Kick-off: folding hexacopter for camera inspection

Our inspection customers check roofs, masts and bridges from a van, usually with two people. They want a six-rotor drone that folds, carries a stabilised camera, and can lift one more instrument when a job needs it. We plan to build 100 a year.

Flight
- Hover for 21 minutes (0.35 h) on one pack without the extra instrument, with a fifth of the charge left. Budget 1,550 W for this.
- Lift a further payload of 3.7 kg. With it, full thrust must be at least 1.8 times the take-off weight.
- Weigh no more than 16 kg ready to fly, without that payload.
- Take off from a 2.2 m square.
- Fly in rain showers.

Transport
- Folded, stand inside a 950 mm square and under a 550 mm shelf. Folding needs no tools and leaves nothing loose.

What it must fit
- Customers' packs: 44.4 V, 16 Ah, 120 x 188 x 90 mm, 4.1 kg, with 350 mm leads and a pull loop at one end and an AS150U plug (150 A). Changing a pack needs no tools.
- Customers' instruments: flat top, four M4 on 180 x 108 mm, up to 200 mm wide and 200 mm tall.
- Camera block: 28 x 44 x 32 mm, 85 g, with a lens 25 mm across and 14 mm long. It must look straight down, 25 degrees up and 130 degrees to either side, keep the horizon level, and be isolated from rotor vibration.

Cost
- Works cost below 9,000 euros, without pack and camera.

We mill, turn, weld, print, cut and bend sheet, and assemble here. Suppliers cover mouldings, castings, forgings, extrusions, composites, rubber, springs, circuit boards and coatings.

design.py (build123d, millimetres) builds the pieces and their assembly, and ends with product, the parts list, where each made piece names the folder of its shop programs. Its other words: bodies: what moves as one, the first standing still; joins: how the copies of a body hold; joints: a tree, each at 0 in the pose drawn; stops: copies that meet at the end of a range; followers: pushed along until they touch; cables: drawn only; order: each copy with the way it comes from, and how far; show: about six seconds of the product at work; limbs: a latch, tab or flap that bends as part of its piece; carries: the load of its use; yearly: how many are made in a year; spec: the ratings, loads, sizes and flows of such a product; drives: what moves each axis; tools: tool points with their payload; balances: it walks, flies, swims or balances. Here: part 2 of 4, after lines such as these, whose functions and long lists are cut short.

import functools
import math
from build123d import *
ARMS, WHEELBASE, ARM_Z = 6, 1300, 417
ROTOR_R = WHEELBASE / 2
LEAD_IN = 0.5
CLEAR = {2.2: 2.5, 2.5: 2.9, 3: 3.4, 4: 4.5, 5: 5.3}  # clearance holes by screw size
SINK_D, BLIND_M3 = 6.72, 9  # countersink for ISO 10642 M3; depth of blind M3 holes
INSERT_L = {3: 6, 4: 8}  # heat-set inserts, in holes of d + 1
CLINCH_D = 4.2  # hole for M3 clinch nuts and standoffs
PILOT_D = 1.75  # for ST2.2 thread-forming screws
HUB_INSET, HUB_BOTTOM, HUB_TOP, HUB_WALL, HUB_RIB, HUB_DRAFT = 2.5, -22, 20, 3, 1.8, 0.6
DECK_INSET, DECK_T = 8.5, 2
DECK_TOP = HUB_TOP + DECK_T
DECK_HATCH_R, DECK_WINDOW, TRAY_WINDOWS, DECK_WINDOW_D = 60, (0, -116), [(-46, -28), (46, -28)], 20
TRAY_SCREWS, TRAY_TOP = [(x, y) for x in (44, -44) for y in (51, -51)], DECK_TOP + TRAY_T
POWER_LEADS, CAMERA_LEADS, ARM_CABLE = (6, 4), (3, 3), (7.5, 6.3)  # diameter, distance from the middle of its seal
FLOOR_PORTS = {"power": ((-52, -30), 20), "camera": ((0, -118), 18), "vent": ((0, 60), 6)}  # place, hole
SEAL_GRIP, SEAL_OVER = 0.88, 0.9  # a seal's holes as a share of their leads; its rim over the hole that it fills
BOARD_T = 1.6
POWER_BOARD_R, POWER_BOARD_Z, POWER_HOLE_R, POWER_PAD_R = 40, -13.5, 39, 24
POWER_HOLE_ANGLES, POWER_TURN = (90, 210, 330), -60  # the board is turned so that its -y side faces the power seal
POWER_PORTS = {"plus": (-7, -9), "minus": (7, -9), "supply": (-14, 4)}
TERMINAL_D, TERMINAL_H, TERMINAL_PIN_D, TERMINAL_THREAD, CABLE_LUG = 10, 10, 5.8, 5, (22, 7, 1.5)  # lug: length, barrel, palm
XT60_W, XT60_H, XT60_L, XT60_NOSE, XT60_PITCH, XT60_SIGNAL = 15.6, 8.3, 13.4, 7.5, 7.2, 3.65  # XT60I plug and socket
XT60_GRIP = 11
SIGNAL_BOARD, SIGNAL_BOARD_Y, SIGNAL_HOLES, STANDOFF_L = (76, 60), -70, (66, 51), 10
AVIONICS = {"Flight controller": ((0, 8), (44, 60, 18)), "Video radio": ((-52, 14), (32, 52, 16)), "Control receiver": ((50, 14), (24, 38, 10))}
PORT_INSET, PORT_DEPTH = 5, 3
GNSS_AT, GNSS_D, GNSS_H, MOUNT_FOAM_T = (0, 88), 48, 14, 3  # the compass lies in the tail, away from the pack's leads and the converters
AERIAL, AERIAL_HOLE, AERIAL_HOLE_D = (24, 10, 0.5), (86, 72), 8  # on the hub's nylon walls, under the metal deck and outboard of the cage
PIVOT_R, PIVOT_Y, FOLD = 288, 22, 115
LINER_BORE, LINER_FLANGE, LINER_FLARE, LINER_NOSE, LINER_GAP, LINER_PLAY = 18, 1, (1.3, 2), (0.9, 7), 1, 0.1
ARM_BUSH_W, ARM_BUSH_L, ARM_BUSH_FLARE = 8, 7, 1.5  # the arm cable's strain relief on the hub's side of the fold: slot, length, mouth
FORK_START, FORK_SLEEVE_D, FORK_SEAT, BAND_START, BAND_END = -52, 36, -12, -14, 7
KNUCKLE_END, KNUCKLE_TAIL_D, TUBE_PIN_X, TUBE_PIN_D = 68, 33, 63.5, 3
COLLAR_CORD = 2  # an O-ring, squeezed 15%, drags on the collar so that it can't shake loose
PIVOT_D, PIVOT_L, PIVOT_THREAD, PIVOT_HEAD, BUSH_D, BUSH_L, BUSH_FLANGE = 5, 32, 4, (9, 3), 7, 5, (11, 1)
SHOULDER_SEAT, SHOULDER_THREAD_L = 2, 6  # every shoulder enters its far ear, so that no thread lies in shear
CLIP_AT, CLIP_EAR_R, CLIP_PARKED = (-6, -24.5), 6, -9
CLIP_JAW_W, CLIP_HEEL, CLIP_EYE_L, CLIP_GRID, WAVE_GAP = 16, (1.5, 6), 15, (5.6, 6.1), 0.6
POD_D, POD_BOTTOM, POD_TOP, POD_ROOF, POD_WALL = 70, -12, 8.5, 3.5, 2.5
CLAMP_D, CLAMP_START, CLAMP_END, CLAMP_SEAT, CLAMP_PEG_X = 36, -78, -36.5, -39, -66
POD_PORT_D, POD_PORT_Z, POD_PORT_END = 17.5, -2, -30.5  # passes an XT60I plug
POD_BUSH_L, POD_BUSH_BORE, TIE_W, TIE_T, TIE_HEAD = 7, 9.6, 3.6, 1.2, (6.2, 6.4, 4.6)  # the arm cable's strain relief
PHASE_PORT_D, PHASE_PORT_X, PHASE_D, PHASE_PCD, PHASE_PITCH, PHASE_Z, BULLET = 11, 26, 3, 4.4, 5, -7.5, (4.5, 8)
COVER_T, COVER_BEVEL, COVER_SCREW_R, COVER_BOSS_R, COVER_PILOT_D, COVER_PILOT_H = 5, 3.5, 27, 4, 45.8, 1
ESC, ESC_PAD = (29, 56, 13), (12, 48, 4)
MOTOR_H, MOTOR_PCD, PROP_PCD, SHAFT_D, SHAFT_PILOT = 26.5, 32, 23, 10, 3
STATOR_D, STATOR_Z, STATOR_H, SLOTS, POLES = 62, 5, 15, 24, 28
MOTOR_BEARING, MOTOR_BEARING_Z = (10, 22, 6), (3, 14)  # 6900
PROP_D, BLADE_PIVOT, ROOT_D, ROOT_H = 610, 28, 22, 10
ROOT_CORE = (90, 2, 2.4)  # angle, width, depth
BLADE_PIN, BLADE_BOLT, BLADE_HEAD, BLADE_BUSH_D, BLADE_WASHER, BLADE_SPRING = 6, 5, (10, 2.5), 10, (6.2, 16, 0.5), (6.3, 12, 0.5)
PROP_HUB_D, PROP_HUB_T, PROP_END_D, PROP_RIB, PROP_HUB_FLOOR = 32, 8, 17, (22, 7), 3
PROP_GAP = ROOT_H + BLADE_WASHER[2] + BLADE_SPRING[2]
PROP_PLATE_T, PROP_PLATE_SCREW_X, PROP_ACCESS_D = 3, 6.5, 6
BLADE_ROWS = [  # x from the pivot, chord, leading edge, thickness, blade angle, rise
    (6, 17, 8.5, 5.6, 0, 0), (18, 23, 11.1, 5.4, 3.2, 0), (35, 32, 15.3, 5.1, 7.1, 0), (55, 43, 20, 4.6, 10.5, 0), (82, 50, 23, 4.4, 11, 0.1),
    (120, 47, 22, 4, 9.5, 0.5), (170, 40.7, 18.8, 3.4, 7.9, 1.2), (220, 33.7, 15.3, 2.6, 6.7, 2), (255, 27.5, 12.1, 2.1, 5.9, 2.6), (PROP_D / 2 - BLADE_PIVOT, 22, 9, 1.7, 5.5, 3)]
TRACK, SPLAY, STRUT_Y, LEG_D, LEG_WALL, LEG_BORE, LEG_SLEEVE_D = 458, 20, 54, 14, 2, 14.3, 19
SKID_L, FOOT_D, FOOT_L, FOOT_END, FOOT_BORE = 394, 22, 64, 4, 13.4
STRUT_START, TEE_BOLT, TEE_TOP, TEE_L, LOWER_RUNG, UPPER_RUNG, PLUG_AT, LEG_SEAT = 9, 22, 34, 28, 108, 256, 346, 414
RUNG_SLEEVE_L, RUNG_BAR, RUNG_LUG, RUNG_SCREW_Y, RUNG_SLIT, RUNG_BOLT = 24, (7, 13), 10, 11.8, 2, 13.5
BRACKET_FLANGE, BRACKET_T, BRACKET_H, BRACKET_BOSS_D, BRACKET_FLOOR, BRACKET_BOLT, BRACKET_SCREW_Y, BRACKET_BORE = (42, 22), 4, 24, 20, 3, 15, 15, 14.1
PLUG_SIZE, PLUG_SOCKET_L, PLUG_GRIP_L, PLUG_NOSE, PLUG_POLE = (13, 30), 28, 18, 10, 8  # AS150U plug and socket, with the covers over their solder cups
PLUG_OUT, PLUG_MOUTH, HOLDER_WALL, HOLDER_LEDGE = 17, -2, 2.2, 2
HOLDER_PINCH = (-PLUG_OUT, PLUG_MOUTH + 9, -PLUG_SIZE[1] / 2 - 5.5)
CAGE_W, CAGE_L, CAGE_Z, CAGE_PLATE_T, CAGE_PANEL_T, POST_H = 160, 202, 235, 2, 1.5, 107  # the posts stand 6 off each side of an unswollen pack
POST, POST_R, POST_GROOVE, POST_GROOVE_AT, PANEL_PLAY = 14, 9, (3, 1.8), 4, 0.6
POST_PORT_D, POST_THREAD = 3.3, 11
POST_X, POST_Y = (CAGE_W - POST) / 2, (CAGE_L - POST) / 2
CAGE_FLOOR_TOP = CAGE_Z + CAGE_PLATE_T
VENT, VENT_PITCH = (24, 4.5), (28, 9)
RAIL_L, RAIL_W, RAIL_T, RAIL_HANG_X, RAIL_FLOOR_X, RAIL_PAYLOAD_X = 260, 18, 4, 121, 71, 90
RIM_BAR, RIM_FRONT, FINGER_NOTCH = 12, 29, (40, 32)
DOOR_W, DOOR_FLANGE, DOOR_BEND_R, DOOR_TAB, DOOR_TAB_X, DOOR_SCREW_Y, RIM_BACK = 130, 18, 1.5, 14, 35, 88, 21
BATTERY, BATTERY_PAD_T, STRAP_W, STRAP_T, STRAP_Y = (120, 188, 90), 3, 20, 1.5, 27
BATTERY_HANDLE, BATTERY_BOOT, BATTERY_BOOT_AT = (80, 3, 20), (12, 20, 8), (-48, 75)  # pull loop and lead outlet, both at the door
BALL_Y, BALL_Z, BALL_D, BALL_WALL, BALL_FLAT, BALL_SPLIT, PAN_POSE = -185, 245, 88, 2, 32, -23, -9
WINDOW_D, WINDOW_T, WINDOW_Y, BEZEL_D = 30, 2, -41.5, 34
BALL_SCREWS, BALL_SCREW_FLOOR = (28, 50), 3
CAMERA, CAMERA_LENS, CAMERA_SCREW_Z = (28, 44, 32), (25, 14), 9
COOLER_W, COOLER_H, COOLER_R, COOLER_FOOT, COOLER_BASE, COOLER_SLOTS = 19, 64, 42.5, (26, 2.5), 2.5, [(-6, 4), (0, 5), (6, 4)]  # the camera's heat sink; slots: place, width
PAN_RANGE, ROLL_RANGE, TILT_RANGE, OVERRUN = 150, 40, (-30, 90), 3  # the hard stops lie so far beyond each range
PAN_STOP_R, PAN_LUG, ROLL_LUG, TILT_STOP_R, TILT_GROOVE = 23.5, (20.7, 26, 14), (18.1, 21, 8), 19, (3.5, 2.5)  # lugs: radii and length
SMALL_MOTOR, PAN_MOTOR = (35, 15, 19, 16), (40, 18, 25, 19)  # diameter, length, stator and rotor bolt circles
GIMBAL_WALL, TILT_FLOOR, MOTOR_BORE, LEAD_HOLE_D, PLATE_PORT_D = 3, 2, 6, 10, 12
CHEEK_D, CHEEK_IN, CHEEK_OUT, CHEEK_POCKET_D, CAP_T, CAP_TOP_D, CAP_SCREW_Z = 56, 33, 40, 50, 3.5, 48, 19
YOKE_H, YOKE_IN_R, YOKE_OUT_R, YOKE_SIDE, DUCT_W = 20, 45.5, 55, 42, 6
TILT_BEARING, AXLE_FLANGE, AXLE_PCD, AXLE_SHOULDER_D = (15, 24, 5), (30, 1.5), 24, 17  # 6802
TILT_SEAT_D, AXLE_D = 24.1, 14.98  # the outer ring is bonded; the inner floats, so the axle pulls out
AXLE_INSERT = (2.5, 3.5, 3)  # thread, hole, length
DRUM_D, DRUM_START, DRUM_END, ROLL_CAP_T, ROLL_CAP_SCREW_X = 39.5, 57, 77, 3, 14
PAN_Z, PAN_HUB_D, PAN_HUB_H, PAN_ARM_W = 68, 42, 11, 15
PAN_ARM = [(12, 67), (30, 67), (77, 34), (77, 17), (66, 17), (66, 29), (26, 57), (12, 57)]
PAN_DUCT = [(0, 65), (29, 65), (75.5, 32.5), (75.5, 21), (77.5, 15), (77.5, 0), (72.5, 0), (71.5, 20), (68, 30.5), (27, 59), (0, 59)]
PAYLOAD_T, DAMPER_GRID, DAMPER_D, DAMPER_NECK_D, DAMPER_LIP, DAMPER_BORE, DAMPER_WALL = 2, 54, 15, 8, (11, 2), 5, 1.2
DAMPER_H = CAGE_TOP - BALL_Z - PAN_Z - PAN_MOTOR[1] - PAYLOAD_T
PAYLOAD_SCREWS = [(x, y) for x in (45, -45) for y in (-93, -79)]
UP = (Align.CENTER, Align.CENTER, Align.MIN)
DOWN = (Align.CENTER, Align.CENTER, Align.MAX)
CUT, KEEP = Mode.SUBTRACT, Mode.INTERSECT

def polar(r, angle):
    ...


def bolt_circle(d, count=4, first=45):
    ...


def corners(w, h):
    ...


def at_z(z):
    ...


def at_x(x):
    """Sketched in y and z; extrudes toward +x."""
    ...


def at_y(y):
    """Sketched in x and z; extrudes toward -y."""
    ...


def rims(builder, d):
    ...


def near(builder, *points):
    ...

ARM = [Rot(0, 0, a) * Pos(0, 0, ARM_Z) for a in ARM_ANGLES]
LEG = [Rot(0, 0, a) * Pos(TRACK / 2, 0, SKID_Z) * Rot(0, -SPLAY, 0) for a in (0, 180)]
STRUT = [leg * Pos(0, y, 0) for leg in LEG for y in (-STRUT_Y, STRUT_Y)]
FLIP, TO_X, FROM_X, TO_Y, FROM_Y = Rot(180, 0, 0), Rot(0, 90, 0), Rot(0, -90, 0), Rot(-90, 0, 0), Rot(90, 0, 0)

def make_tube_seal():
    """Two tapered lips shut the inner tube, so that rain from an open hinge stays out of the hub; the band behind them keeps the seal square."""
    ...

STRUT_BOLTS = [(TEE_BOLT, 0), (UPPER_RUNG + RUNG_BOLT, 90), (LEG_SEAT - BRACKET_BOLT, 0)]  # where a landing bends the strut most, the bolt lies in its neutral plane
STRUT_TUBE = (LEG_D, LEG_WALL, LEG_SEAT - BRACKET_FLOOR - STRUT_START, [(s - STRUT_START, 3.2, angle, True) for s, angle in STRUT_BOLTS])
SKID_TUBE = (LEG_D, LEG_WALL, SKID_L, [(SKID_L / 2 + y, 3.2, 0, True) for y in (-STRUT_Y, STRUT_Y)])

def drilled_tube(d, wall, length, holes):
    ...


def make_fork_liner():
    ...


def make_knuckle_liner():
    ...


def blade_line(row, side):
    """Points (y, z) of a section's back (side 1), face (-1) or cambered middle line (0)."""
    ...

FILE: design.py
@functools.cache
def make_ccw_blade():
    """Along +x from its pivot, leading edge toward +y: a cambered, round-nosed aerofoil that twists out toward the tip."""
    with BuildPart() as blade:
        for row in BLADE_ROWS:
            back, face = blade_line(row, 1), blade_line(row, -1)
            with BuildSketch(at_x(row[0])):
                with BuildLine():
                    for skin, side in ((back, 1), (face, -1)):
                        Spline(*skin, tangents=[(0, side), (Vector(skin[-1]) - skin[-2]).normalized()], tangent_scalars=[1, 1])
                    Line(back[-1], face[-1])
                make_face()
        loft()
        with BuildSketch(at_z(BLADE_ROWS[0][-1]), mode=Mode.PRIVATE) as root:
            Circle(ROOT_D / 2)
        extrude(root.sketch, ROOT_H / 2 - BLADE_ROWS[0][-1], taper=1)
        extrude(root.sketch, -ROOT_H / 2 - BLADE_ROWS[0][-1], taper=1)
        Hole(BLADE_BUSH_D / 2 - 0.025)  # 0.05 tight on the bush
        with BuildSketch(at_z(ROOT_H / 2), at_z(-ROOT_H / 2)):  # cored where the eye meets the neck, on the side that the pin doesn't press
            with BuildLine(mode=Mode.PRIVATE):
                behind_the_pin = CenterArc((0, 0), (ROOT_D + BLADE_BUSH_D) / 4, -ROOT_CORE[0] / 2, ROOT_CORE[0])
            SlotArc(behind_the_pin, ROOT_CORE[1])
        extrude(amount=ROOT_CORE[2], both=True, mode=CUT)
    return blade.part


def make_cw_blade():
    other_hand = make_ccw_blade()
    with BuildPart() as blade:
        mirror(other_hand, about=Plane.XZ)
    return blade.part


# ================================================================ legs
def make_strut():
    return drilled_tube(*STRUT_TUBE)


def make_skid():
    return drilled_tube(*SKID_TUBE)


def bracket_boss():
    with BuildSketch() as boss:
        Circle(BRACKET_BOSS_D / 2)
        Rectangle(LEG_SLEEVE_D, BRACKET_BOSS_D + 1, mode=KEEP)
    return boss.sketch


def bracket_flange():
    with BuildSketch() as flange:
        RectangleRounded(*BRACKET_FLANGE[::-1], 6)
    return flange.sketch


def make_leg_bracket():
    boss, flange = bracket_boss(), bracket_flange()
    with BuildPart() as bracket:
        extrude(flange, BRACKET_T)
        extrude(boss, BRACKET_H)
        with Locations((0, 0, BRACKET_FLOOR)):
            Cylinder(BRACKET_BORE / 2, BRACKET_H, align=UP, mode=CUT)
        chamfer(rims(bracket, BRACKET_BORE).sort_by(Axis.Z)[-1], LEAD_IN)
        with GridLocations(0, 2 * BRACKET_SCREW_Y, 1, 2):
            Hole(CLEAR[4] / 2)
        with Locations(Pos(0, 0, BRACKET_BOLT) * TO_X):
            Hole(1.6)
    return bracket.part


def make_skid_tee():
    with BuildPart() as tee:
        Cylinder(LEG_SLEEVE_D / 2 - 0.2, TEE_L, rotation=(90, 0, 0))
        Cylinder(LEG_SLEEVE_D / 2 - 0.4, TEE_TOP, align=UP)
        with BuildSketch(at_x(0)):  # gussets
            Polygon((1 - TEE_L / 2, 8), (TEE_L / 2 - 1, 8), (8, TEE_BOLT), (-8, TEE_BOLT), align=None)
        extrude(amount=1.5, both=True)
        with Locations(TO_X, Pos(0, 0, TEE_BOLT) * TO_X):
            Cylinder(4, LEG_SLEEVE_D)
            Hole(CLEAR[3] / 2)
        Cylinder(LEG_BORE / 2, TEE_L, rotation=(90, 0, 0), mode=CUT)
        with Locations((0, 0, STRUT_START)):
            Cylinder(LEG_BORE / 2, TEE_TOP, align=UP, mode=CUT)
        chamfer([e for e in rims(tee, LEG_BORE) if abs(e.arc_center.Z - STRUT_START) > 1], LEAD_IN)
    return tee.part


@functools.cache
def pinch_sleeve():
    """A slit sleeve for a strut, with its lugs toward +y."""
    with BuildPart() as sleeve:
        Cylinder(LEG_SLEEVE_D / 2, RUNG_SLEEVE_L)
        with BuildSketch(at_x(0)), Locations((RUNG_SCREW_Y / 2, 0)):
            SlotCenterToCenter(RUNG_SCREW_Y, 8)
        extrude(amount=RUNG_LUG / 2, both=True)
        Hole(LEG_BORE / 2)
        chamfer(sleeve.edges().group_by(Axis.Z)[0] + sleeve.edges().group_by(Axis.Z)[-1], LEAD_IN)
        Box(RUNG_SLIT, LEG_SLEEVE_D, RUNG_SLEEVE_L, align=(Align.CENTER, Align.MIN, Align.CENTER), mode=CUT)
        with Locations(Pos(0, RUNG_SCREW_Y, 0) * TO_X):
            Hole(CLEAR[3] / 2)
    return sleeve.part


def rung_bar():
    with BuildPart() as bar:
        with BuildSketch(at_y(0)):
            RectangleRounded(*RUNG_BAR, 2)
        extrude(amount=STRUT_Y - LEG_BORE / 2 - 0.5, both=True)
    return bar.part


def make_lower_rung():
    bar, sleeve = rung_bar(), pinch_sleeve()
    with BuildPart() as rung:
        add(bar)
        with Locations(Pos(0, STRUT_Y), Pos(0, -STRUT_Y) * Rot(0, 0, 180)):
            add(sleeve)
    return rung.part


def make_upper_rung():
    """Bolted through both struts, since it carries the cage: a hanger inboard of each sleeve has a level sole for a rail."""
    bar, low, high = rung_bar(), 1 - RUNG_SLEEVE_L / 2, RUNG_BOLT + 4.5
    sole = (LEG[0] * Pos(0, 0, UPPER_RUNG)).inverse() * Pos(RAIL_HANG_X, 0, CAGE_Z)
    with BuildPart() as rung:
        with BuildSketch(*[Plane(sole * at_y(y).location) for y in (-STRUT_Y, STRUT_Y)]):
            Polygon((-7, 0), (12, 0), (22, 8), (17, 24), (6, 20), (-7, 13), align=None)
        extrude(amount=5.5, both=True)
        add(bar)
        with GridLocations(0, 2 * STRUT_Y, 1, 2):
            with Locations((0, 0, low)):
                Cylinder(LEG_SLEEVE_D / 2 - 0.1, high - low, align=UP)
            with Locations(Pos(0, 0, RUNG_BOLT) * TO_Y):
                Cylinder(3.5, LEG_SLEEVE_D)
                Cylinder(CLEAR[3] / 2, LEG_SLEEVE_D, mode=CUT)
            Hole(LEG_BORE / 2)
        chamfer([e for e in rims(rung, LEG_BORE) if e.is_closed], LEAD_IN)
        with Locations(sole), GridLocations(0, 2 * STRUT_Y, 1, 2):
            Cylinder(2.5, INSERT_L[4] + 1.5, align=UP, mode=CUT)
    return rung.part


def make_foot():
    r = FOOT_D / 2
    with BuildPart() as foot:
        with BuildSketch(Plane.XZ) as side:
            Polygon((0, 0), (r, 0), (r, 22), (r - 1, 24), (r - 1, 30), (r, 32), (r, 44), (LEG_D / 2 + 1.2, FOOT_L), (FOOT_BORE / 2 + LEAD_IN, FOOT_L),
                    (FOOT_BORE / 2, FOOT_L - 1), (FOOT_BORE / 2, FOOT_END), (0, FOOT_END), align=None)
            fillet(near(side, (r, 0)), 4)
        revolve(axis=Axis.Z)
    return foot.part


def make_plug_holder():
    """Clamps to a strut. The battery socket is pinched in the slit pocket beside it, mouth toward -y, against a ledge through which its leads leave."""
    sleeve, (w, h) = pinch_sleeve(), PLUG_SIZE
    with BuildPart() as holder:
        with BuildSketch(at_y(PLUG_MOUTH)), Locations((-PLUG_OUT, 0)):
            RectangleRounded(w + 2 * HOLDER_WALL, h + 2 * HOLDER_WALL, 6)
        extrude(amount=-PLUG_SOCKET_L - HOLDER_WALL)
        with BuildSketch():  # web to the sleeve
            Polygon((-LEG_SLEEVE_D / 2, PLUG_MOUTH), (0, 0), (0, LEG_SLEEVE_D / 2 - 1), (-LEG_SLEEVE_D / 2, 20), align=None)
            Circle(LEG_SLEEVE_D / 2 - 1.2, mode=CUT)
        extrude(amount=RUNG_SLEEVE_L / 2 - 2, both=True)
        add(sleeve, rotation=(0, 0, -90))
        with BuildSketch(at_x(-PLUG_OUT)), Locations((HOLDER_PINCH[1], HOLDER_PINCH[2] + 4)):
            SlotCenterToCenter(8, 8, rotation=90)
        extrude(amount=RUNG_LUG / 2, both=True)
        with BuildSketch(at_y(PLUG_MOUTH)), Locations((-PLUG_OUT, 0)):
            RectangleRounded(w + 0.2, h + 0.2, 4)
        extrude(amount=-PLUG_SOCKET_L, mode=CUT)
        with BuildSketch(at_y(PLUG_MOUTH)), Locations((-PLUG_OUT, 0)):
            RectangleRounded(w - 2 * HOLDER_LEDGE, h - 2 * HOLDER_LEDGE, 3)
            Rectangle(RUNG_SLIT, h, align=(Align.CENTER, Align.MAX))
        extrude(amount=-2 * PLUG_SOCKET_L, mode=CUT)
        with Locations(Pos(*HOLDER_PINCH) * TO_X):
            Cylinder(CLEAR[3] / 2, RUNG_LUG, mode=CUT)
    return holder.part


def post_section():
    depth, width = POST_GROOVE
    with BuildSketch() as section:
        Rectangle(POST, POST)
        fillet(near(section, (POST, POST)), POST_R)
        chamfer(near(section, (-POST, -POST)), 6)
        with Locations(((depth - POST) / 2, POST_GROOVE_AT)):
            Rectangle(depth, width, mode=CUT)
        with Locations((POST_GROOVE_AT, (depth - POST) / 2)):
            Rectangle(width, depth, mode=CUT)
        Circle(POST_PORT_D / 2, mode=CUT)
    return section.sketch


def make_cage_post():
    section = post_section()
    with BuildPart() as post:
        extrude(section, POST_H)
        with Locations((0, 0, 0), (0, 0, POST_H)):  # M4 at both ends
            Cylinder(2, 2 * POST_THREAD, mode=CUT)
    return post.part


def vent_slots(w, h):
    """Middles and lengths of staggered rows of slots at 45 degrees that fill a w x h panel; those at its margin are shorter."""
    half, x, y, slots = (VENT[0] - VENT[1]) / 2, (w / 2 - 7) * math.sqrt(2), (h / 2 - 7) * math.sqrt(2), []
    for j in range(-12, 13):
        across = j * VENT_PITCH[1]
        for i in range(-5, 6):
            along = (i + j % 2 / 2) * VENT_PITCH[0]
            start, end = max(along - half, across - x, -across - y), min(along + half, across + x, y - across)
            if end - start > 2:
                slots.append((Vector((start + end) / 2, across).rotate(Axis.Z, 45), end - start))
    return slots


def vents(slots):
    with BuildSketch() as field:
        for middle, length in slots:
            with Locations(middle):
                SlotCenterToCenter(length, VENT[1], rotation=45)
    return field.sketch


def cage_panel(span):
    w = span - POST + 2 * (POST_GROOVE[0] - PANEL_PLAY)
    field = vents(vent_slots(w, POST_H))
    with BuildPart() as panel:
        with BuildSketch():
            Rectangle(w, POST_H - PANEL_PLAY)
            add(field, mode=CUT)
        extrude(amount=CAGE_PANEL_T)
    return panel.part


def make_cage_front():
    return cage_panel(2 * POST_X)


def make_cage_side():
    return cage_panel(2 * POST_Y)


DOOR_H = POST_H + CAGE_PLATE_T
DOOR_Y = POST_Y + POST_GROOVE_AT + CAGE_PANEL_T / 2


def make_cage_door():
    """Lies flat with its outer face down: two tabs drop into the floor, and the flange at +y is screwed onto the rim."""
    t, notch = CAGE_PANEL_T, Vector(BATTERY_BOOT_AT) + (0, BATTERY_PAD_T - 2)
    field = vents([slot for slot in vent_slots(DOOR_W, POST_H - 6) if (slot[0] + (0, POST_H / 2 - 2) - notch).length > 22 + slot[1] / 2])
    with BuildPart() as door:
        with BuildSketch(at_x(0)) as side:
            Polygon((0, 0), (DOOR_H + t, 0), (DOOR_H + t, DOOR_FLANGE), (DOOR_H, DOOR_FLANGE), (DOOR_H, t), (0, t), align=None)
            fillet(near(side, (DOOR_H, t)), DOOR_BEND_R)
            fillet(near(side, (DOOR_H + t, 0)), DOOR_BEND_R + t)
        extrude(amount=DOOR_W / 2, both=True)
        with BuildSketch(), GridLocations(2 * DOOR_TAB_X, 0, 2, 1):
            Rectangle(DOOR_TAB, 2 * (CAGE_PLATE_T + 1))
        extrude(amount=t)
        with BuildSketch(), Locations((0, POST_H / 2 - 2)):
            add(field)
        extrude(amount=t, mode=CUT)
        with BuildSketch(), Locations((-DOOR_W / 2, notch.Y)):  # open notch round the pack's lead outlet
            RectangleRounded(DOOR_W + 2 * notch.X + BATTERY_BOOT[0] + 6, BATTERY_BOOT[1] + 10, 4)
        extrude(amount=t, mode=CUT)
        with Locations(Pos(0, DOOR_H, DOOR_Y - DOOR_SCREW_Y) * TO_Y):
            Hole(CLEAR[3] / 2)
    return door.part


def make_cage_floor():
    with BuildPart() as floor:
        with BuildSketch():
            RectangleRounded(CAGE_W, CAGE_L, POST_R)
            with Locations(*corners(2 * POST_X, 2 * POST_Y)):
                Circle(CLEAR[4] / 2, mode=CUT)
            with Locations(*corners(2 * RAIL_FLOOR_X, 2 * STRUT_Y)):  # clinch nuts, beside the pack
                Circle(CLINCH_D / 2, mode=CUT)
            with Locations(*corners(BATTERY[0] + STRAP_T, 2 * STRAP_Y)):
                RectangleRounded(5, STRAP_W + 2, 1.5, mode=CUT)
            with Locations((0, DOOR_Y - CAGE_PANEL_T / 2)), GridLocations(2 * DOOR_TAB_X, 0, 2, 1):
                Rectangle(DOOR_TAB + 0.6, CAGE_PANEL_T + 0.5, mode=CUT)
            with GridLocations(46, 2 * STRAP_Y - 10, 2, 2):  # lightening windows
                RectangleRounded(36, 34, 6, mode=CUT)
            with Locations((0, -78)), GridLocations(46, 0, 2, 1):
                RectangleRounded(36, 18, 6, mode=CUT)
            with Locations((0, CAGE_L / 2)):  # fingers reach under the pack
                RectangleRounded(FINGER_NOTCH[0], 2 * FINGER_NOTCH[1], 12, mode=CUT)
        extrude(amount=CAGE_PLATE_T)
    return floor.part


def make_cage_rim():
    with BuildPart() as rim:
        with BuildSketch():
            RectangleRounded(CAGE_W, CAGE_L, POST_R)
            with Locations((0, (RIM_FRONT - RIM_BACK) / 2)):
                RectangleRounded(CAGE_W - 2 * RIM_BAR, CAGE_L - RIM_FRONT - RIM_BACK, 8, mode=CUT)
            with Locations((0, CAGE_L / 2)):  # the door's bend passes here
                RectangleRounded(DOOR_W + 2, 11.5, 1, mode=CUT)
            with Locations(*corners(2 * POST_X, 2 * POST_Y)):
                Circle(CLEAR[4] / 2, mode=CUT)
            with Locations(*PAYLOAD_SCREWS, (0, DOOR_SCREW_Y)):
                Circle(CLINCH_D / 2, mode=CUT)
        extrude(amount=CAGE_PLATE_T)
    return rim.part


def rail_blank():
    with BuildPart() as rail:
        with BuildSketch():
            RectangleRounded(RAIL_L, RAIL_W, 4)
            with GridLocations(2 * RAIL_HANG_X, 0, 2, 1):
                Circle(CLEAR[4] / 2, mode=CUT)
            with GridLocations(2 * RAIL_PAYLOAD_X, 0, 2, 1):  # a further payload hangs on four M4, 180 x 108
                Circle(CLEAR[4] / 2, mode=CUT)
        extrude(amount=RAIL_T)
    return rail.part


def make_cage_rail():
    """The floor's screws are sunk, so that a payload lies flat on the underside."""
    blank = rail_blank()
    with BuildPart() as rail:
        add(blank)
        with Locations(FLIP), GridLocations(2 * RAIL_FLOOR_X, 0, 2, 1):
            CounterSinkHole(CLEAR[3] / 2, SINK_D / 2, counter_sink_angle=90)
    return rail.part


def make_battery_pad():
    with BuildPart() as pad:
        with BuildSketch():
            RectangleRounded(BATTERY[0] - 10, BATTERY[1] - 8, 6)
            with Locations((0, CAGE_L / 2)):
                RectangleRounded(FINGER_NOTCH[0], 2 * FINGER_NOTCH[1], 12, mode=CUT)
        extrude(amount=BATTERY_PAD_T)
    return pad.part


def make_controller_pad():
    with BuildPart() as pad:
        with BuildSketch():
            RectangleRounded(*AVIONICS["Flight controller"][1][:2], 4)
        extrude(amount=MOUNT_FOAM_T)
    return pad.part


# ================================================================ gimbal
def make_payload_plate():
    """From the pan axis back onto the cage's rim; it roofs the gimbal's controller and the pan motor's bore."""
    front, back, wide = DAMPER_GRID / 2 + 9, PAYLOAD_SCREWS[1][1] - BALL_Y + 6, PAYLOAD_SCREWS[0][0] + 9
    with BuildPart() as plate:
        with BuildSketch() as sheet:
            half = [(front, -front), (front, front), (wide, back - 34), (wide, back)]
            Polygon(*half, *[(-x, y) for x, y in half[::-1]], align=None)
            fillet(sheet.vertices(), 6)
            with Locations(*corners(DAMPER_GRID, DAMPER_GRID)):
                Circle(DAMPER_NECK_D / 2, mode=CUT)
            with Locations(*[(x, y - BALL_Y) for x, y in PAYLOAD_SCREWS]):
                Circle(CLEAR[3] / 2, mode=CUT)
            with Locations((0, 60)):
                RectangleRounded(30, 30, 8, mode=CUT)
        extrude(amount=PAYLOAD_T)
    return plate.part


def make_damper_plate():
    with BuildPart() as plate:
        with BuildSketch():
            RectangleRounded(DAMPER_GRID + 16, DAMPER_GRID + 16, 8)
            with Locations(*corners(DAMPER_GRID, DAMPER_GRID)):
                Circle(DAMPER_NECK_D / 2, mode=CUT)
            with Locations(*bolt_circle(PAN_MOTOR[2])):
                Circle(CLEAR[2.5] / 2, mode=CUT)
            with Locations((0, -PAN_STOP_R)):
                Circle(CLINCH_D / 2, mode=CUT)
            Circle(PLATE_PORT_D / 2, mode=CUT)
        extrude(amount=PAYLOAD_T)
    return plate.part


def make_damper():
    h, neck, (lip_d, lip_h) = DAMPER_H / 2, DAMPER_NECK_D / 2, DAMPER_LIP
    with BuildPart() as damper:
        with BuildSketch(Plane.XZ):
            with BuildLine():
                end = [(lip_d / 2, h), (neck, h), (neck, h + PAYLOAD_T), (lip_d / 2, h + PAYLOAD_T), (lip_d / 2, h + PAYLOAD_T + 0.8),
                       (neck, h + PAYLOAD_T + lip_h), (DAMPER_BORE / 2, h + PAYLOAD_T + lip_h)]
                end += [(DAMPER_BORE / 2, h - DAMPER_WALL), (lip_d / 2 - 0.5, h - DAMPER_WALL)]
                for s in (1, -1):
                    Polyline(*[(r, s * z) for r, z in end])
                for (r, z), belly in ((end[0], DAMPER_D / 2), (end[-1], DAMPER_D / 2 - DAMPER_WALL)):
                    ThreePointArc((r, -z), (belly, 0), (r, z))
            make_face()
        revolve(axis=Axis.Z)
    return damper.part


ROLL_BASE = YOKE_OUT_R + SMALL_MOTOR[1]
TILT_FACE = CHEEK_IN - SMALL_MOTOR[1]
AXLE_SCREWS = bolt_circle(AXLE_PCD, 3, 270)
COOLER_SEAT = CAMERA[1] / 2 + COOLER_FOOT[1]


def stop_lug(inner, outer, half_angle):
    """A sector of a ring, about +y."""
    with BuildSketch() as lug:
        Circle(outer)
        Circle(inner, mode=CUT)
        Polygon((0, 0), polar(2 * outer, 90 - half_angle), polar(2 * outer, 90 + half_angle), align=None, mode=KEEP)
    return lug.sketch


def make_pan_arm():
    """One lug meets the pin under the damper plate, the other the band of the yoke."""
    pan_lug = stop_lug(*PAN_LUG[:2], 180 - PAN_RANGE - OVERRUN - math.degrees(math.asin(CLINCH_D / 2 / PAN_STOP_R)))
    roll_lug = stop_lug(*ROLL_LUG[:2], math.degrees(math.acos(YOKE_H / 2 / ROLL_LUG[0])) - ROLL_RANGE - OVERRUN)
    with BuildPart() as arm:
        with BuildSketch(at_x(0)) as side:
            Polygon(*PAN_ARM[::-1], align=None)
            fillet(near(side, *PAN_ARM[1:3], *PAN_ARM[5:7]), 10)
        extrude(amount=PAN_ARM_W / 2, both=True)
        chamfer(arm.faces().filter_by(Axis.X).edges(), 1.2)
        with Locations((0, 0, PAN_Z)):
            Cylinder(PAN_HUB_D / 2, PAN_HUB_H + 1, align=DOWN)
        with Locations(at_y(DRUM_END)):  # drum round the roll motor
            Cylinder(DRUM_D / 2, DRUM_END - DRUM_START, align=UP)
        extrude(at_z(PAN_Z - GIMBAL_WALL) * pan_lug, PAN_LUG[2] + GIMBAL_WALL)
        extrude(at_y(DRUM_START + GIMBAL_WALL) * roll_lug, ROLL_LUG[2] + GIMBAL_WALL)
        with Locations(at_y(ROLL_BASE)):
            Cylinder(SMALL_MOTOR[0] / 2 + 0.6, SMALL_MOTOR[1], align=UP, mode=CUT)
            Hole(LEAD_HOLE_D / 2, 10)
            with Locations(*bolt_circle(SMALL_MOTOR[2])):
                Hole(CLEAR[2.5] / 2, 10)
        with BuildSketch(at_y(DRUM_END)):
            Circle(DRUM_D / 2 - 2)
            with GridLocations(2 * ROLL_CAP_SCREW_X + 4, 0, 2, 1):
                SlotCenterToCenter(4, 5.6, mode=CUT)
        extrude(amount=DRUM_END - ROLL_BASE - GIMBAL_WALL, mode=CUT)
        with Locations(at_y(DRUM_END)), GridLocations(2 * ROLL_CAP_SCREW_X, 0, 2, 1):
            Hole(PILOT_D / 2, 8)
        with BuildSketch(at_x(0)):
            Polygon(*PAN_DUCT[::-1], align=None)
        extrude(amount=DUCT_W / 2, both=True, mode=CUT)
        with Locations((0, 0, PAN_Z)):
            Cylinder(LEAD_HOLE_D / 2, PAN_HUB_H - 2, align=DOWN, mode=CUT)
        with Locations(at_z(PAN_Z - GIMBAL_WALL)), Locations(*bolt_circle(PAN_MOTOR[3])):
            Cylinder(2.6, PAN_HUB_H, align=DOWN, mode=CUT)
            Hole(CLEAR[2.5] / 2, GIMBAL_WALL)
    return arm.part


def end_cap(d, top_d, t, screws, room_d):
    with BuildPart() as cap:
        Cylinder(d / 2, 1, align=UP)
        with Locations((0, 0, 1)):
            Cone(d / 2, top_d / 2, t - 1, align=UP)
        Cylinder(room_d / 2, t - 1.5, align=UP, mode=CUT)
        with Locations(at_z(t)), Locations(*screws):
            CounterBoreHole(CLEAR[2.2] / 2, 2.3, t - 1.4)
    return cap.part


def make_roll_cap():
    return end_cap(DRUM_D, DRUM_D - 4, ROLL_CAP_T, [(x, 0) for x in (-ROLL_CAP_SCREW_X, ROLL_CAP_SCREW_X)], 20)


def make_cheek_cap():
    return end_cap(CHEEK_D, CAP_TOP_D, CAP_T, [(x, 0) for x in (-CAP_SCREW_Z, CAP_SCREW_Z)], 30)


def yoke_band(side, r):
    with BuildSketch() as band:
        Circle(r)
        Rectangle(2 * side, r, align=(Align.CENTER, Align.MIN), mode=KEEP)
    return band.sketch


def make_yoke():
    outside, duct = yoke_band(YOKE_SIDE, YOKE_OUT_R), yoke_band(CHEEK_OUT, YOKE_OUT_R - 2)
    floor = CHEEK_IN + GIMBAL_WALL
    with BuildPart() as yoke:
        extrude(outside, YOKE_H / 2, both=True)
        with Locations(at_y(YOKE_OUT_R)):  # seat for the roll motor
            Cylinder(SMALL_MOTOR[0] / 2, 12, align=UP)
        Cylinder(CHEEK_D / 2, 2 * CHEEK_OUT, rotation=(0, 90, 0))
        with BuildPart(mode=CUT):  # room for the ball
            Sphere(YOKE_IN_R, rotation=(0, 90, 0))
            Box(2 * CHEEK_IN, BALL_D + 10, BALL_D + 10, mode=KEEP)
        with BuildPart(mode=CUT):  # cable channel, open toward the ball
            extrude(duct, DUCT_W / 2, both=True)
            Cylinder(CHEEK_D / 2, 2 * floor, rotation=(0, 90, 0), mode=CUT)
        for turn in (TO_X, FROM_X):
            with Locations(turn * Pos(0, 0, CHEEK_OUT)):
                Cylinder(CHEEK_D / 2 + 0.3, CAP_T, align=UP, mode=CUT)
            with BuildSketch(Plane(turn * Pos(0, 0, floor))):
                Circle(CHEEK_POCKET_D / 2)
                with GridLocations(2 * CAP_SCREW_Z + 6, 0, 2, 1):
                    SlotCenterToCenter(6, 6, mode=CUT)
            extrude(amount=CHEEK_OUT - floor, mode=CUT)
        with Locations(TO_X), GridLocations(2 * CAP_SCREW_Z, 0, 2, 1):
            Hole(PILOT_D / 2)
        with Locations(TO_X * Pos(0, 0, floor)):  # tilt motor
            Hole(LEAD_HOLE_D / 2, 4)
            with Locations(*bolt_circle(SMALL_MOTOR[2])):
                Hole(CLEAR[2.5] / 2, 4)
        with Locations(FROM_X * Pos(0, 0, floor)):  # tilt axle
            Hole(AXLE_SHOULDER_D / 2 + 0.2, 4)
            with Locations(*AXLE_SCREWS, (0, -TILT_STOP_R)):
                Hole(AXLE_INSERT[1] / 2, 4)
        with Locations(at_y(YOKE_OUT_R - GIMBAL_WALL)):
            Cylinder(11.5, 12, align=UP, mode=CUT)
            Hole(LEAD_HOLE_D / 2, 4)
            with Locations(*bolt_circle(SMALL_MOTOR[3])):
                Hole(CLEAR[2.5] / 2, 4)
    return yoke.part


@functools.cache
def ball_skin(inset):
    with BuildPart() as ball:
        Sphere(BALL_D / 2 - inset, rotation=(0, 90, 0))
        Box(2 * (BALL_FLAT - inset), BALL_D, BALL_D, mode=KEEP)
    return ball.part

def make_ball_body():
    skin, lining = ball_skin(0), ball_skin(BALL_WALL)
    h, well = CAMERA[2], SMALL_MOTOR[0] / 2 + 0.8
    with BuildPart() as room:  # what stays hollow between the wells, tunnels and ribs
        add(lining)
        with Locations(at_x(TILT_FACE - TILT_FLOOR)):
            Cylinder(well + 1.6, BALL_FLAT, align=UP, mode=CUT)
        with Locations(at_x(TILT_BEARING[2] + 2 - BALL_FLAT)):
            Cylinder(TILT_BEARING[1] / 2 + 2.5, BALL_FLAT, align=DOWN, mode=CUT)
        with Locations(at_y(0)), Locations(*corners(*BALL_SCREWS)):
            Cylinder(3.8, BALL_D, mode=CUT)
        with Locations(at_x(TILT_GROOVE[1] + 1.5 - BALL_FLAT)):
            Cylinder(TILT_STOP_R + 3.2, BALL_FLAT, align=DOWN, mode=CUT)
        with Locations(at_y(COOLER_SEAT - BALL_WALL)):
            Box(COOLER_W + 2 * BALL_WALL, BALL_D, BALL_D, align=DOWN, mode=CUT)
        with Locations((0, 0, h + 0.2), (0, 0, -h - 0.2)):
            Box(2, BALL_D, h, mode=CUT)
    with BuildPart() as body:
        add(skin)
        split(bisect_by=at_y(BALL_SPLIT), keep=Keep.BOTTOM)
        add(room.part, mode=CUT)
        with Locations(at_x(TILT_FACE)):
            Cylinder(well, BALL_FLAT, align=UP, mode=CUT)
            with Locations(*bolt_circle(SMALL_MOTOR[3])):
                Hole(CLEAR[2.5] / 2, TILT_FLOOR)
        with Locations(at_x(-BALL_FLAT)):
            Cylinder(TILT_SEAT_D / 2, TILT_BEARING[2], align=UP, mode=CUT)
            Cylinder(TILT_BEARING[1] / 2 - 1, TILT_BEARING[2] + 2, align=UP, mode=CUT)
        chamfer(rims(body, TILT_SEAT_D).sort_by(Axis.X)[0], LEAD_IN)
        with Locations(at_y(BALL_SPLIT + BALL_SCREW_FLOOR)), Locations(*corners(*BALL_SCREWS)):
            Cylinder(2.4, BALL_D, align=DOWN, mode=CUT)
            Hole(CLEAR[2.2] / 2, BALL_SCREW_FLOOR)
        with Locations(at_y(COOLER_SEAT)):  # channel and window for the heat sink
            Box(COOLER_W + 0.6, BALL_D, BALL_D, align=DOWN, mode=CUT)
            Box(COOLER_W + 0.6, COOLER_FOOT[0] + 0.6, BALL_WALL, align=UP, mode=CUT)
        with BuildSketch(at_x(-BALL_FLAT)):  # the tilt stop runs in this groove
            with BuildLine(mode=Mode.PRIVATE):
                sweep_of_stop = CenterArc((0, 0), TILT_STOP_R, 180 - TILT_RANGE[1] - OVERRUN / 2, TILT_RANGE[1] - TILT_RANGE[0] + OVERRUN)
            SlotArc(sweep_of_stop, TILT_GROOVE[0])
        extrude(amount=TILT_GROOVE[1], dir=(1, 0, 0), mode=CUT)
    return body.part


def make_heat_sink():
    """Bonded and sealed into the back of the ball, its fins upright in the downwash; the camera is screwed to its foot on thermal paste."""
    with BuildPart() as sink:
        with BuildSketch(at_x(0)):
            Circle(COOLER_R)
            with Locations((COOLER_SEAT, 0)):
                Rectangle(COOLER_R, COOLER_H, align=(Align.MIN, Align.CENTER), mode=KEEP)
                Rectangle(*COOLER_FOOT[::-1], align=(Align.MAX, Align.CENTER))
        extrude(amount=COOLER_W / 2, both=True)
        for x, width in COOLER_SLOTS:
            with Locations(at_y(COOLER_SEAT + COOLER_BASE)), Locations((x, 0)):
                Box(width, BALL_D, COOLER_R, align=DOWN, mode=CUT)
        with Locations(at_y(COOLER_SEAT + COOLER_BASE)), GridLocations(0, 2 * CAMERA_SCREW_Z, 1, 2):
            Hole(CLEAR[2.5] / 2)
    return sink.part


def make_ball_front():
    skin, lining = ball_skin(0), ball_skin(BALL_WALL)
    with BuildPart() as room:
        add(lining)
        split(bisect_by=at_y(WINDOW_Y + WINDOW_T + 1.5), keep=Keep.BOTTOM)
        with Locations(at_y(0)), Locations(*corners(*BALL_SCREWS)):
            Cylinder(3.8, BALL_D, mode=CUT)
    lip_r = math.sqrt((BALL_D / 2 - BALL_WALL) ** 2 - BALL_SPLIT ** 2) - 0.2
    with BuildPart() as front:
        add(skin)
        with Locations(at_y(BALL_SPLIT)):
            Cylinder(BEZEL_D / 2, BALL_D / 2, align=UP)
            Cylinder(BALL_D, BALL_SPLIT - WINDOW_Y + 0.5, align=UP, mode=KEEP)
        add(room.part, mode=CUT)
        with BuildSketch(at_y(BALL_SPLIT + 2)):  # lips that centre it in the body
            Circle(lip_r)
            Circle(lip_r - 1.4, mode=CUT)
            Rectangle(2 * (BALL_FLAT - BALL_WALL) - 4, BALL_D, mode=KEEP)
            Rectangle(3, BALL_D, mode=CUT)
        extrude(amount=4.5)
        with Locations(at_y(WINDOW_Y + WINDOW_T)):
            Cylinder(WINDOW_D / 2 + 0.2, 5, align=UP, mode=CUT)
            Hole(WINDOW_D / 2 - 2, 4)
        with Locations(at_y(BALL_SPLIT)), Locations(*corners(*BALL_SCREWS)):
            Cylinder(PILOT_D / 2, 7.3, align=UP, mode=CUT)
    return front.part


AXLE_L = CHEEK_IN + GIMBAL_WALL - BALL_FLAT + TILT_BEARING[2]
AXLE_PROFILE = [(AXLE_D / 2 - LEAD_IN, AXLE_L), (AXLE_D / 2, AXLE_L - LEAD_IN), (AXLE_D / 2, AXLE_L - TILT_BEARING[2]),
                (AXLE_SHOULDER_D / 2, AXLE_L - TILT_BEARING[2]), (AXLE_SHOULDER_D / 2, 0), (AXLE_FLANGE[0] / 2, 0), (AXLE_FLANGE[0] / 2, -AXLE_FLANGE[1])]


def make_tilt_axle():
    with BuildPart() as axle:
        with BuildSketch(Plane.XZ):
            Polygon(*AXLE_PROFILE[::-1], (LEAD_HOLE_D / 2, AXLE_L), (LEAD_HOLE_D / 2, -AXLE_FLANGE[1]), align=None)
        revolve(axis=Axis.Z)
        with Locations(*AXLE_SCREWS):
            Hole(CLEAR[2.5] / 2)
    return axle.part


# ================================================================ standard parts
def screw(kind, d, length):
    """ISO4762, ISO7380, ISO10642 or TAPPING; the shank points to -z."""
    with BuildPart() as part:
        Cylinder(d / 2, length, align=DOWN)
        chamfer(part.edges().sort_by(Axis.Z)[0], 0.12 * d)
        if kind == "ISO4762":
            top, key = d, {2.5: 2, 3: 2.5, 4: 3}[d]
            Cylinder({2.5: 4.5, 3: 5.5, 4: 7}[d] / 2, top, align=UP)
        elif kind == "ISO10642":
            top, key = 0, 2
            Cone(d / 2, 1.12 * d, 0.62 * d, align=DOWN)
        else:
            head, top, key = {2.2: (4.2, 1.8, 1.3), 2.5: (4.7, 1.4, 1.5), 3: (5.7, 1.65, 2), 4: (7.6, 2.2, 2.5), 5: (9.5, 2.75, 3)}[d]
            Cylinder(head / 2, top, align=UP)
            fillet(part.edges().sort_by(Axis.Z)[-1], 0.45 * d)
        with BuildSketch(at_z(top)):
            RegularPolygon(key / 2, 6, major_radius=False)
        extrude(amount=-0.4 * d, mode=CUT)
    return part.part


def ring(bore, d, h, align=UP):
    with BuildPart() as part:
        Cylinder(d / 2, h, align=align)
        Hole(bore / 2)
    return part.part


def lock_nut(d, flats, h, insert):
    with BuildPart() as part:
        with BuildSketch():
            RegularPolygon(flats / 2, 6, major_radius=False)
        extrude(amount=h)
        Cylinder(0.47 * flats, h + insert, align=UP)
        Hole(d / 2)
    return part.part


def stepped(bore, *steps):
    """A round part from steps of (diameter, from, to)."""
    with BuildPart() as part:
        for d, z0, z1 in steps:
            with Locations((0, 0, z0)):
                Cylinder(d / 2, z1 - z0, align=UP)
        if bore:
            Hole(bore / 2)
    return part.part


def cable_bush(hole, length, bore=None):
    return stepped(bore or hole - 2, (hole - 0.1, -length, 0), (hole + 3, 0, 1))


def make_pod_tie():
    """Drawn tight round the arm cable, which runs along x. It can't pass the bush beside it, and so keeps the fold's pull off the plug; its tail is pulled from below."""
    r = ARM_CABLE[0] / 2
    with BuildPart() as tie:
        with BuildSketch(at_x(0)):
            for size, mode in ((r + TIE_T, Mode.ADD), (r, CUT)):
                Circle(size, mode=mode)
                Rectangle(size, size, align=Align.MAX, mode=mode)
        extrude(amount=TIE_W / 2, both=True)
        with BuildSketch(at_z(-r)), Locations((0, -r - TIE_T / 2)):
            RectangleRounded(*TIE_HEAD[:2], 1.3)
        extrude(amount=-TIE_HEAD[2])
    return tie.part


def shoulder_screw(d, length, thread, head):
    """The shoulder stands on z = 0."""
    blank = stepped(0, (thread, -SHOULDER_THREAD_L, 0), (d - 0.02, 0, length), (head[0], length, length + head[1]))
    with BuildPart() as part:
        add(blank)
        with BuildSketch(at_z(length + head[1])):
            RegularPolygon(d / 4, 6, major_radius=False)
        extrude(amount=-2, mode=CUT)
    return part.part


def o_ring(bore, cord):
    with BuildPart() as part:
        Torus((bore + cord) / 2, cord / 2)
    return part.part


def make_cable_lug():
    """For 8 AWG; its barrel points to -y."""
    length, barrel, palm = CABLE_LUG
    with BuildPart() as lug:
        Cylinder(TERMINAL_D / 2, palm, align=UP)
        Box(barrel - 2, length / 2 + 2, palm, align=(Align.CENTER, Align.MAX, Align.MIN))
        with BuildSketch(at_y(-length / 2)), Locations((0, barrel / 2 + 0.2)):
            Circle(barrel / 2)
        extrude(amount=length / 2)
        Hole(CLEAR[TERMINAL_THREAD] / 2)
    return lug.part


# ================================================================ bought units
def make_motor_base():
    _, od, width = MOTOR_BEARING
    with BuildPart() as base:
        Cylinder(STATOR_D / 2 + 2, 2, align=UP)
        Cylinder(MOTOR_PCD / 2 + 3.5, STATOR_Z, align=UP)
        Cylinder(od / 2 + 2, STATOR_Z + STATOR_H, align=UP)
        Hole(od / 2 - 1.5)
        with Locations(*[(0, 0, z) for z in MOTOR_BEARING_Z]):
            Cylinder(od / 2, width, align=UP, mode=CUT)
        Cylinder(od / 2, width, align=UP, mode=CUT)
        with Locations(*bolt_circle(MOTOR_PCD)):
            Hole(2)
        with Locations((PHASE_PORT_X, 0)):
            Hole(PHASE_PORT_D / 2 - 0.5)
    return base.part


PHASES = bolt_circle(PHASE_PCD, 3, -120)


def make_phase_grommet():
    """Stretches over the bullet plugs and grips the three phase leads; it is bedded in sealant in the pod's roof."""
    blank = stepped(0, (PHASE_PORT_D - 0.1, -POD_ROOF, 0), (PHASE_PORT_D - 1, 0, 2))
    with BuildPart() as grommet:
        add(blank)
        chamfer(grommet.edges().sort_by(Axis.Z)[0], LEAD_IN)
        with Locations(*PHASES):
            Hole(SEAL_GRIP * PHASE_D / 2)
    return grommet.part


ESC_Z = POD_BOTTOM + COVER_PILOT_H
ESC_INLET = Pos(-ESC[0] / 2, 0, POD_PORT_Z - ESC_Z - 1) * FROM_X * Rot(0, 0, 90)
ESC_OUTLETS = [Pos(ESC[0] / 2, PHASE_PITCH * k, PHASE_Z - ESC_Z) * TO_X for k in (-1, 0, 1)]


def make_speed_controller():
    """An XT60I socket faces the arm, three bullet sockets the motor's leads."""
    inlet = plug(XT60_W, XT60_H, XT60_GRIP, XT60_NOSE + 0.3, 1)
    with BuildPart() as esc:
        with BuildSketch():
            RectangleRounded(*ESC[:2], 2)
        extrude(amount=ESC[2])
        with Locations(ESC_INLET):
            add(inlet, mode=CUT)
        with Locations(*ESC_OUTLETS):
            Cylinder(BULLET[0] / 2, BULLET[1], align=DOWN, mode=CUT)
    return esc.part


def make_motor_stator():
    with BuildPart() as stator:
        with BuildSketch(at_z(STATOR_Z)):  # laminations
            Circle(STATOR_D / 2)
            with PolarLocations(STATOR_D / 2, SLOTS, 180 / SLOTS):
                Rectangle(18, 1.6, mode=CUT)
            Circle(MOTOR_BEARING[1] / 2 + 2, mode=CUT)
        extrude(amount=STATOR_H)
        with Locations((0, 0, STATOR_Z + STATOR_H / 2)), PolarLocations(STATOR_D / 2 - 5, SLOTS):  # coils
            Box(7, 5.2, STATOR_H + 4)
    return stator.part


def make_motor_magnet_ring():
    with BuildPart() as magnets:
        with BuildSketch(at_z(STATOR_Z)):
            Circle(POD_D / 2 - 1)
            Circle(STATOR_D / 2 + 0.4, mode=CUT)
            with PolarLocations(STATOR_D / 2 + 1, POLES):
                Rectangle(3.2, 1.2, mode=CUT)
        extrude(amount=STATOR_H)
        with BuildSketch(at_z(1.2)):
            Circle(POD_D / 2)
            Circle(POD_D / 2 - 1.5, mode=CUT)
        extrude(amount=MOTOR_H - 5.2)
    return magnets.part


def make_motor_bell():
    top = STATOR_Z + STATOR_H
    with BuildPart() as bell:
        with BuildSketch(Plane.XZ):  # cap, shaft and retainer
            Polygon((0, 1), (6.5, 1), (6.5, MOTOR_BEARING_Z[0]), (SHAFT_D / 2, MOTOR_BEARING_Z[0]), (SHAFT_D / 2, top), (6.5, top), (6.5, top + 0.5), (15, top + 0.5),
                    (17, MOTOR_H - 4), (POD_D / 2, MOTOR_H - 4), (POD_D / 2, MOTOR_H - 2.5), (PROP_HUB_D / 2 + 1, MOTOR_H - 1), (PROP_HUB_D / 2, MOTOR_H),
                    (SHAFT_D / 2, MOTOR_H), (SHAFT_D / 2, MOTOR_H + SHAFT_PILOT - LEAD_IN), (SHAFT_D / 2 - LEAD_IN, MOTOR_H + SHAFT_PILOT), (0, MOTOR_H + SHAFT_PILOT), align=None)
        revolve(axis=Axis.Z)
        with BuildSketch(at_z(top)), PolarLocations(26, 10):  # vents
            SlotOverall(13, 3.5, rotation=30)
        extrude(amount=10, mode=CUT)
        with Locations(*bolt_circle(PROP_PCD)):
            Hole(1.5)
    return bell.part


def gimbal_stator(d, length, pcd, _):
    with BuildPart() as stator:
        Cylinder(d / 2, 4, align=UP)  # base, with the encoder
        with BuildSketch(at_z(4)):
            Circle(d / 2 - 3.4)
            with PolarLocations(d / 2 - 4, 12):
                Rectangle(9, 1.6, mode=CUT)
        extrude(amount=length - 8)
        Hole(MOTOR_BORE / 2 + 1)
        with Locations(*bolt_circle(pcd)):
            Cylinder(1.25, 4, align=UP, mode=CUT)
    return stator.part


def gimbal_rotor(d, length, _, pcd):
    with BuildPart() as rotor:
        with Locations((0, 0, 4.5)):
            Cylinder(d / 2, length - 4.5, align=UP)
            Cylinder(d / 2 - 3, length - 8, align=UP, mode=CUT)
        with Locations((0, 0, 1)):
            Cylinder(MOTOR_BORE / 2 + 0.98, length - 1, align=UP)
        Hole(MOTOR_BORE / 2)
        with Locations(*bolt_circle(pcd)):
            Hole(1.25)
    return rotor.part


def make_camera_module():
    with BuildPart() as camera:
        Box(*CAMERA)
        chamfer(camera.edges().filter_by(Axis.Y), 2)
        with Locations(at_y(-CAMERA[1] / 2)):
            Cylinder(CAMERA_LENS[0] / 2, CAMERA_LENS[1], align=UP)
        with Locations(at_y(-CAMERA[1] / 2 - CAMERA_LENS[1])):
            Cone(6, CAMERA_LENS[0] / 2 - 1.5, 2, align=DOWN, mode=CUT)
        with Locations(at_y(CAMERA[1] / 2)), GridLocations(0, 2 * CAMERA_SCREW_Z, 1, 2):
            Cylinder(1.25, 6, align=UP, mode=CUT)
    return camera.part


def cased(size, fins=0):
    """An electronics case with a socket in its top at each end."""
    with BuildPart() as case:
        with BuildSketch():
            RectangleRounded(*size[:2], 4)
        extrude(amount=size[2])
        chamfer(case.edges().group_by(Axis.Z)[-1], 1)
        with Locations((0, 0, size[2])), GridLocations(0, size[1] - 2 * PORT_INSET, 1, 2):
            Box(size[0] - 10, 4.5, PORT_DEPTH, align=DOWN, mode=CUT)
        if fins:
            with Locations((0, 0, size[2])), GridLocations(4, 0, fins, 1):
                Box(2, size[1] - 4 * PORT_INSET, 8, mode=CUT)
    return case.part


def make_gimbal_controller():
    """Potted, with a sealed socket in each side, where no rain stands."""
    w, length, h = DRIVER_SIZE
    with BuildPart() as case:
        with BuildSketch():
            RectangleRounded(w, length, 4)
        extrude(amount=h)
        chamfer(case.edges().group_by(Axis.Z)[-1], 1)
        with Locations((0, 0, h / 2 + 0.5)), GridLocations(0, length, 1, 2):
            Box(w - 12, 2 * PORT_DEPTH, h / 2, mode=CUT)
    return case.part


def puck(d, h, edge):
    with BuildPart() as part:
        Cylinder(d / 2, h, align=UP)
        fillet(part.edges().sort_by(Axis.Z)[-1], edge)
    return part.part


def plug_socket(w, h, length, nose, r):
    """Its mouth lies on z = 0, its body below."""
    with BuildPart() as socket:
        with BuildSketch():
            RectangleRounded(w, h, r)
        extrude(amount=-length)
        with BuildSketch() as mouth:
            Rectangle(w - 3, h - 3)
            chamfer(mouth.vertices().group_by(Axis.X)[0], 1.5)
        extrude(amount=-nose, mode=CUT)
    return socket.part


def plug(w, h, length, nose, r):
    with BuildPart() as part:
        with BuildSketch():
            RectangleRounded(w, h, r)
        extrude(amount=length)
        with BuildSketch() as key:
            Rectangle(w - 3, h - 3)
            chamfer(key.vertices().group_by(Axis.X)[0], 1.5)
        extrude(amount=0.3 - nose)
    return part.part


def make_battery():
    with BuildPart() as pack:
        Box(*BATTERY, align=UP)
        fillet(pack.edges(), 4)
        with BuildSketch(at_y(BATTERY[1] / 2)), Locations(BATTERY_BOOT_AT):
            RectangleRounded(*BATTERY_BOOT[:2], 4)
        extrude(amount=-BATTERY_BOOT[2])
        with BuildSketch(at_z(BATTERY[2] / 2)), Locations((0, BATTERY[1] / 2)):  # the webbing loop, lying flat
            RectangleRounded(BATTERY_HANDLE[0], 2 * BATTERY_HANDLE[1], 2.5)
            Rectangle(BATTERY_HANDLE[0] - 16, 2 * (BATTERY_HANDLE[1] - STRAP_T), mode=CUT)
        extrude(amount=BATTERY_HANDLE[2] / 2, both=True)
    return pack.part


def make_battery_strap():
    h = CAGE_PLATE_T + BATTERY_PAD_T + BATTERY[2]
    with BuildPart() as strap:
        with BuildSketch(Plane.XZ), Locations((0, h / 2)):
            RectangleRounded(BATTERY[0] + 2 * STRAP_T, h + 2 * STRAP_T, 2)
            with Locations((25, h / 2 + STRAP_T)):  # buckle and overlap, on top: opened, the ends hang over the rim and the pack slides between them
                Rectangle(50, 2 * STRAP_T)
            RectangleRounded(BATTERY[0], h, 0.5, mode=CUT)
        extrude(amount=STRAP_W / 2, both=True)
    return strap.part


# ================================================================ places
HUB, DECK, TRAY = (Pos(0, 0, ARM_Z + z) for z in (0, DECK_TOP, TRAY_TOP))
HINGE = [arm * Pos(PIVOT_R, 0, 0) for arm in ARM]
CLIP = [hinge * Pos(*CLIP_AT) * Rot(0, 0, CLIP_PARKED) for hinge in HINGE]
POD = [arm * Pos(ROTOR_R, 0, 0) for arm in ARM]
MOTOR = [pod * Pos(0, 0, POD_TOP) for pod in POD]
PROP = [motor * Pos(0, 0, MOTOR_H) for motor in MOTOR]
ROOTS = [Rot(0, 0, a) * Pos(BLADE_PIVOT, 0, PROP_HUB_T + PROP_GAP / 2) for a in (90, -90)]
PROP_TOP = PROP_HUB_T + PROP_GAP + PROP_PLATE_T
XT60_Z, XT60_R = POWER_BOARD_Z + BOARD_T + XT60_H / 2, POWER_PAD_R + 3 + XT60_L
XT60 = [arm * Pos(XT60_R, 0, XT60_Z) * TO_X * Rot(0, 0, 90) for arm in ARM]
POWER = HUB * Pos(0, 0, POWER_BOARD_Z) * Rot(0, 0, POWER_TURN)
TERMINALS = [POWER * Pos(*POWER_PORTS[pole], BOARD_T + TERMINAL_H) for pole in ("plus", "minus")]
POWER_SEAL = HUB * Pos(*FLOOR_PORTS["power"][0], HUB_BOTTOM) * Rot(0, 0, POWER_TURN + 90)
SIGNAL = DECK * Pos(0, SIGNAL_BOARD_Y, STANDOFF_L) * Rot(0, 0, 180)
RUNG_SCREWS = [leg * Pos(0, y * (STRUT_Y + RUNG_SCREW_Y), LOWER_RUNG) for leg in LEG for y in (-1, 1)]
LEG_BOLTS = [strut * Pos(0, 0, s) for strut in STRUT for s, angle in [(0, 0), *STRUT_BOLTS] if not angle]
LEG_BOLTS += [strut * Pos(0, 0, s) * Rot(0, 0, angle * side) for strut, side in zip(STRUT, (-1, 1, -1, 1)) for s, angle in STRUT_BOLTS if angle]
HOLDER = STRUT[3] * Pos(0, 0, PLUG_AT) * Rot(0, 0, 180)
PINCHES = RUNG_SCREWS + [HOLDER * Rot(0, 0, -90) * Pos(0, RUNG_SCREW_Y, 0), HOLDER * Pos(*HOLDER_PINCH) * Rot(0, 0, 180)]
MAIN_PLUG = HOLDER * Pos(-PLUG_OUT, PLUG_MOUTH, 0) * FROM_Y
PACK = Pos(0, 0, CAGE_FLOOR_TOP + BATTERY_PAD_T)
PANEL_Z = CAGE_FLOOR_TOP + (POST_H - PANEL_PLAY) / 2
PANEL_OUT = POST_GROOVE_AT - CAGE_PANEL_T / 2
BALL = Pos(0, BALL_Y, BALL_Z) * Rot(0, 0, PAN_POSE)
MOUNT = Pos(0, BALL_Y, BALL_Z + PAN_Z + PAN_MOTOR[1])
PAN, ROLL, TILT = MOUNT * FLIP, BALL * Pos(0, ROLL_BASE, 0) * FROM_Y, BALL * Pos(CHEEK_IN, 0, 0) * FROM_X
AXLE = BALL * Pos(-CHEEK_IN - GIMBAL_WALL, 0, 0)
CHEEK_CAPS = [BALL * turn * Pos(0, 0, CHEEK_OUT) for turn in (TO_X, FROM_X)]
ROLL_CAP = BALL * Pos(0, DRUM_END, 0) * TO_Y
TIE_X = (CLAMP_SEAT + POD_BUSH_L - ESC[0] / 2 - XT60_GRIP) / 2  # between the pod's bush and plug
ARM_BUSH_R = PIVOT_R + FORK_SEAT - LINER_FLANGE - ARM_BUSH_L  # against the fork liner
DRIVER, DRIVER_SIZE = MOUNT * Pos(0, 24, PAYLOAD_T), (36, 20, 8)

BUSHES = {"Deck bush": (DECK_WINDOW_D, DECK_T), "Aerial bush": (AERIAL_HOLE_D, DECK_T), "Gimbal bush": (PLATE_PORT_D, PAYLOAD_T),
          "Axle bush": (LEAD_HOLE_D, 11)}  # hole, length
SCREWS = {
    "Arm bolt": ("ISO4762", 4, 55), "Peg screw": ("ISO7380", 3, 4), "Pod peg": ("ISO7380", 3, 4), "Pinch screw": ("ISO4762", 3, 12), "Motor screw": ("ISO7380", 4, 8),
    "Cover screw": ("ISO10642", 3, 12), "Propeller screw": ("ISO4762", 3, 8), "Plate screw": ("ISO10642", 3, 10), "Terminal screw": ("ISO7380", TERMINAL_THREAD, 10),
    "Canopy screw": ("ISO7380", 3, 8), "Power board screw": ("ISO7380", 3, 6), "Signal board screw": ("ISO7380", 3, 6), "Tray screw": ("ISO7380", 3, 6),
    "Leg bolt": ("ISO7380", 3, 25), "Rung screw": ("ISO7380", 3, 16), "Bracket screw": ("ISO4762", 4, 12), "Floor screw": ("ISO10642", 3, 8),
    "Rail screw": ("ISO7380", 4, 12), "Post screw": ("ISO7380", 4, 10), "Payload screw": ("ISO7380", 3, 6),
    "Pan screw": ("ISO7380", 2.5, 5), "Tilt screw": ("ISO7380", 2.5, 5), "Gimbal screw": ("ISO7380", 2.5, 6), "Camera screw": ("ISO7380", 2.5, 10),
    "Shell screw": ("TAPPING", 2.2, 9.5), "Cap screw": ("TAPPING", 2.2, 6.5), "Axle screw": ("ISO7380", 2.5, 4), "Tilt stop": ("ISO7380", 2.5, 6)}

if __name__ == "__main__":
    bolt = {name: screw(*size) for name, size in SCREWS.items()}
    nut_m3, nut_m4, standoff = lock_nut(3, 5.5, 2.4, 1.6), lock_nut(4, 7, 3.2, 1.8), ring(3, CLINCH_D, STANDOFF_L)
    insert_m3, insert_m4 = (ring(d, d + 1, INSERT_L[d], DOWN) for d in (3, 4))
    tube_seal, fork_liner, knuckle_liner, collar_ring = make_tube_seal(), make_fork_liner(), make_knuckle_liner(), o_ring(KNUCKLE_TAIL_D, COLLAR_CORD)
    bush = stepped(PIVOT_D + 0.03, (BUSH_FLANGE[0], 0, BUSH_FLANGE[1]), (BUSH_D, BUSH_FLANGE[1] - BUSH_L, 0))
    wave_spring, blade_washer, clinch_nut = ring(5.3, 10, WAVE_GAP), ring(*BLADE_WASHER), stepped(3, (CLINCH_D, -0.9, 0), (6.3, 0, 1.5))
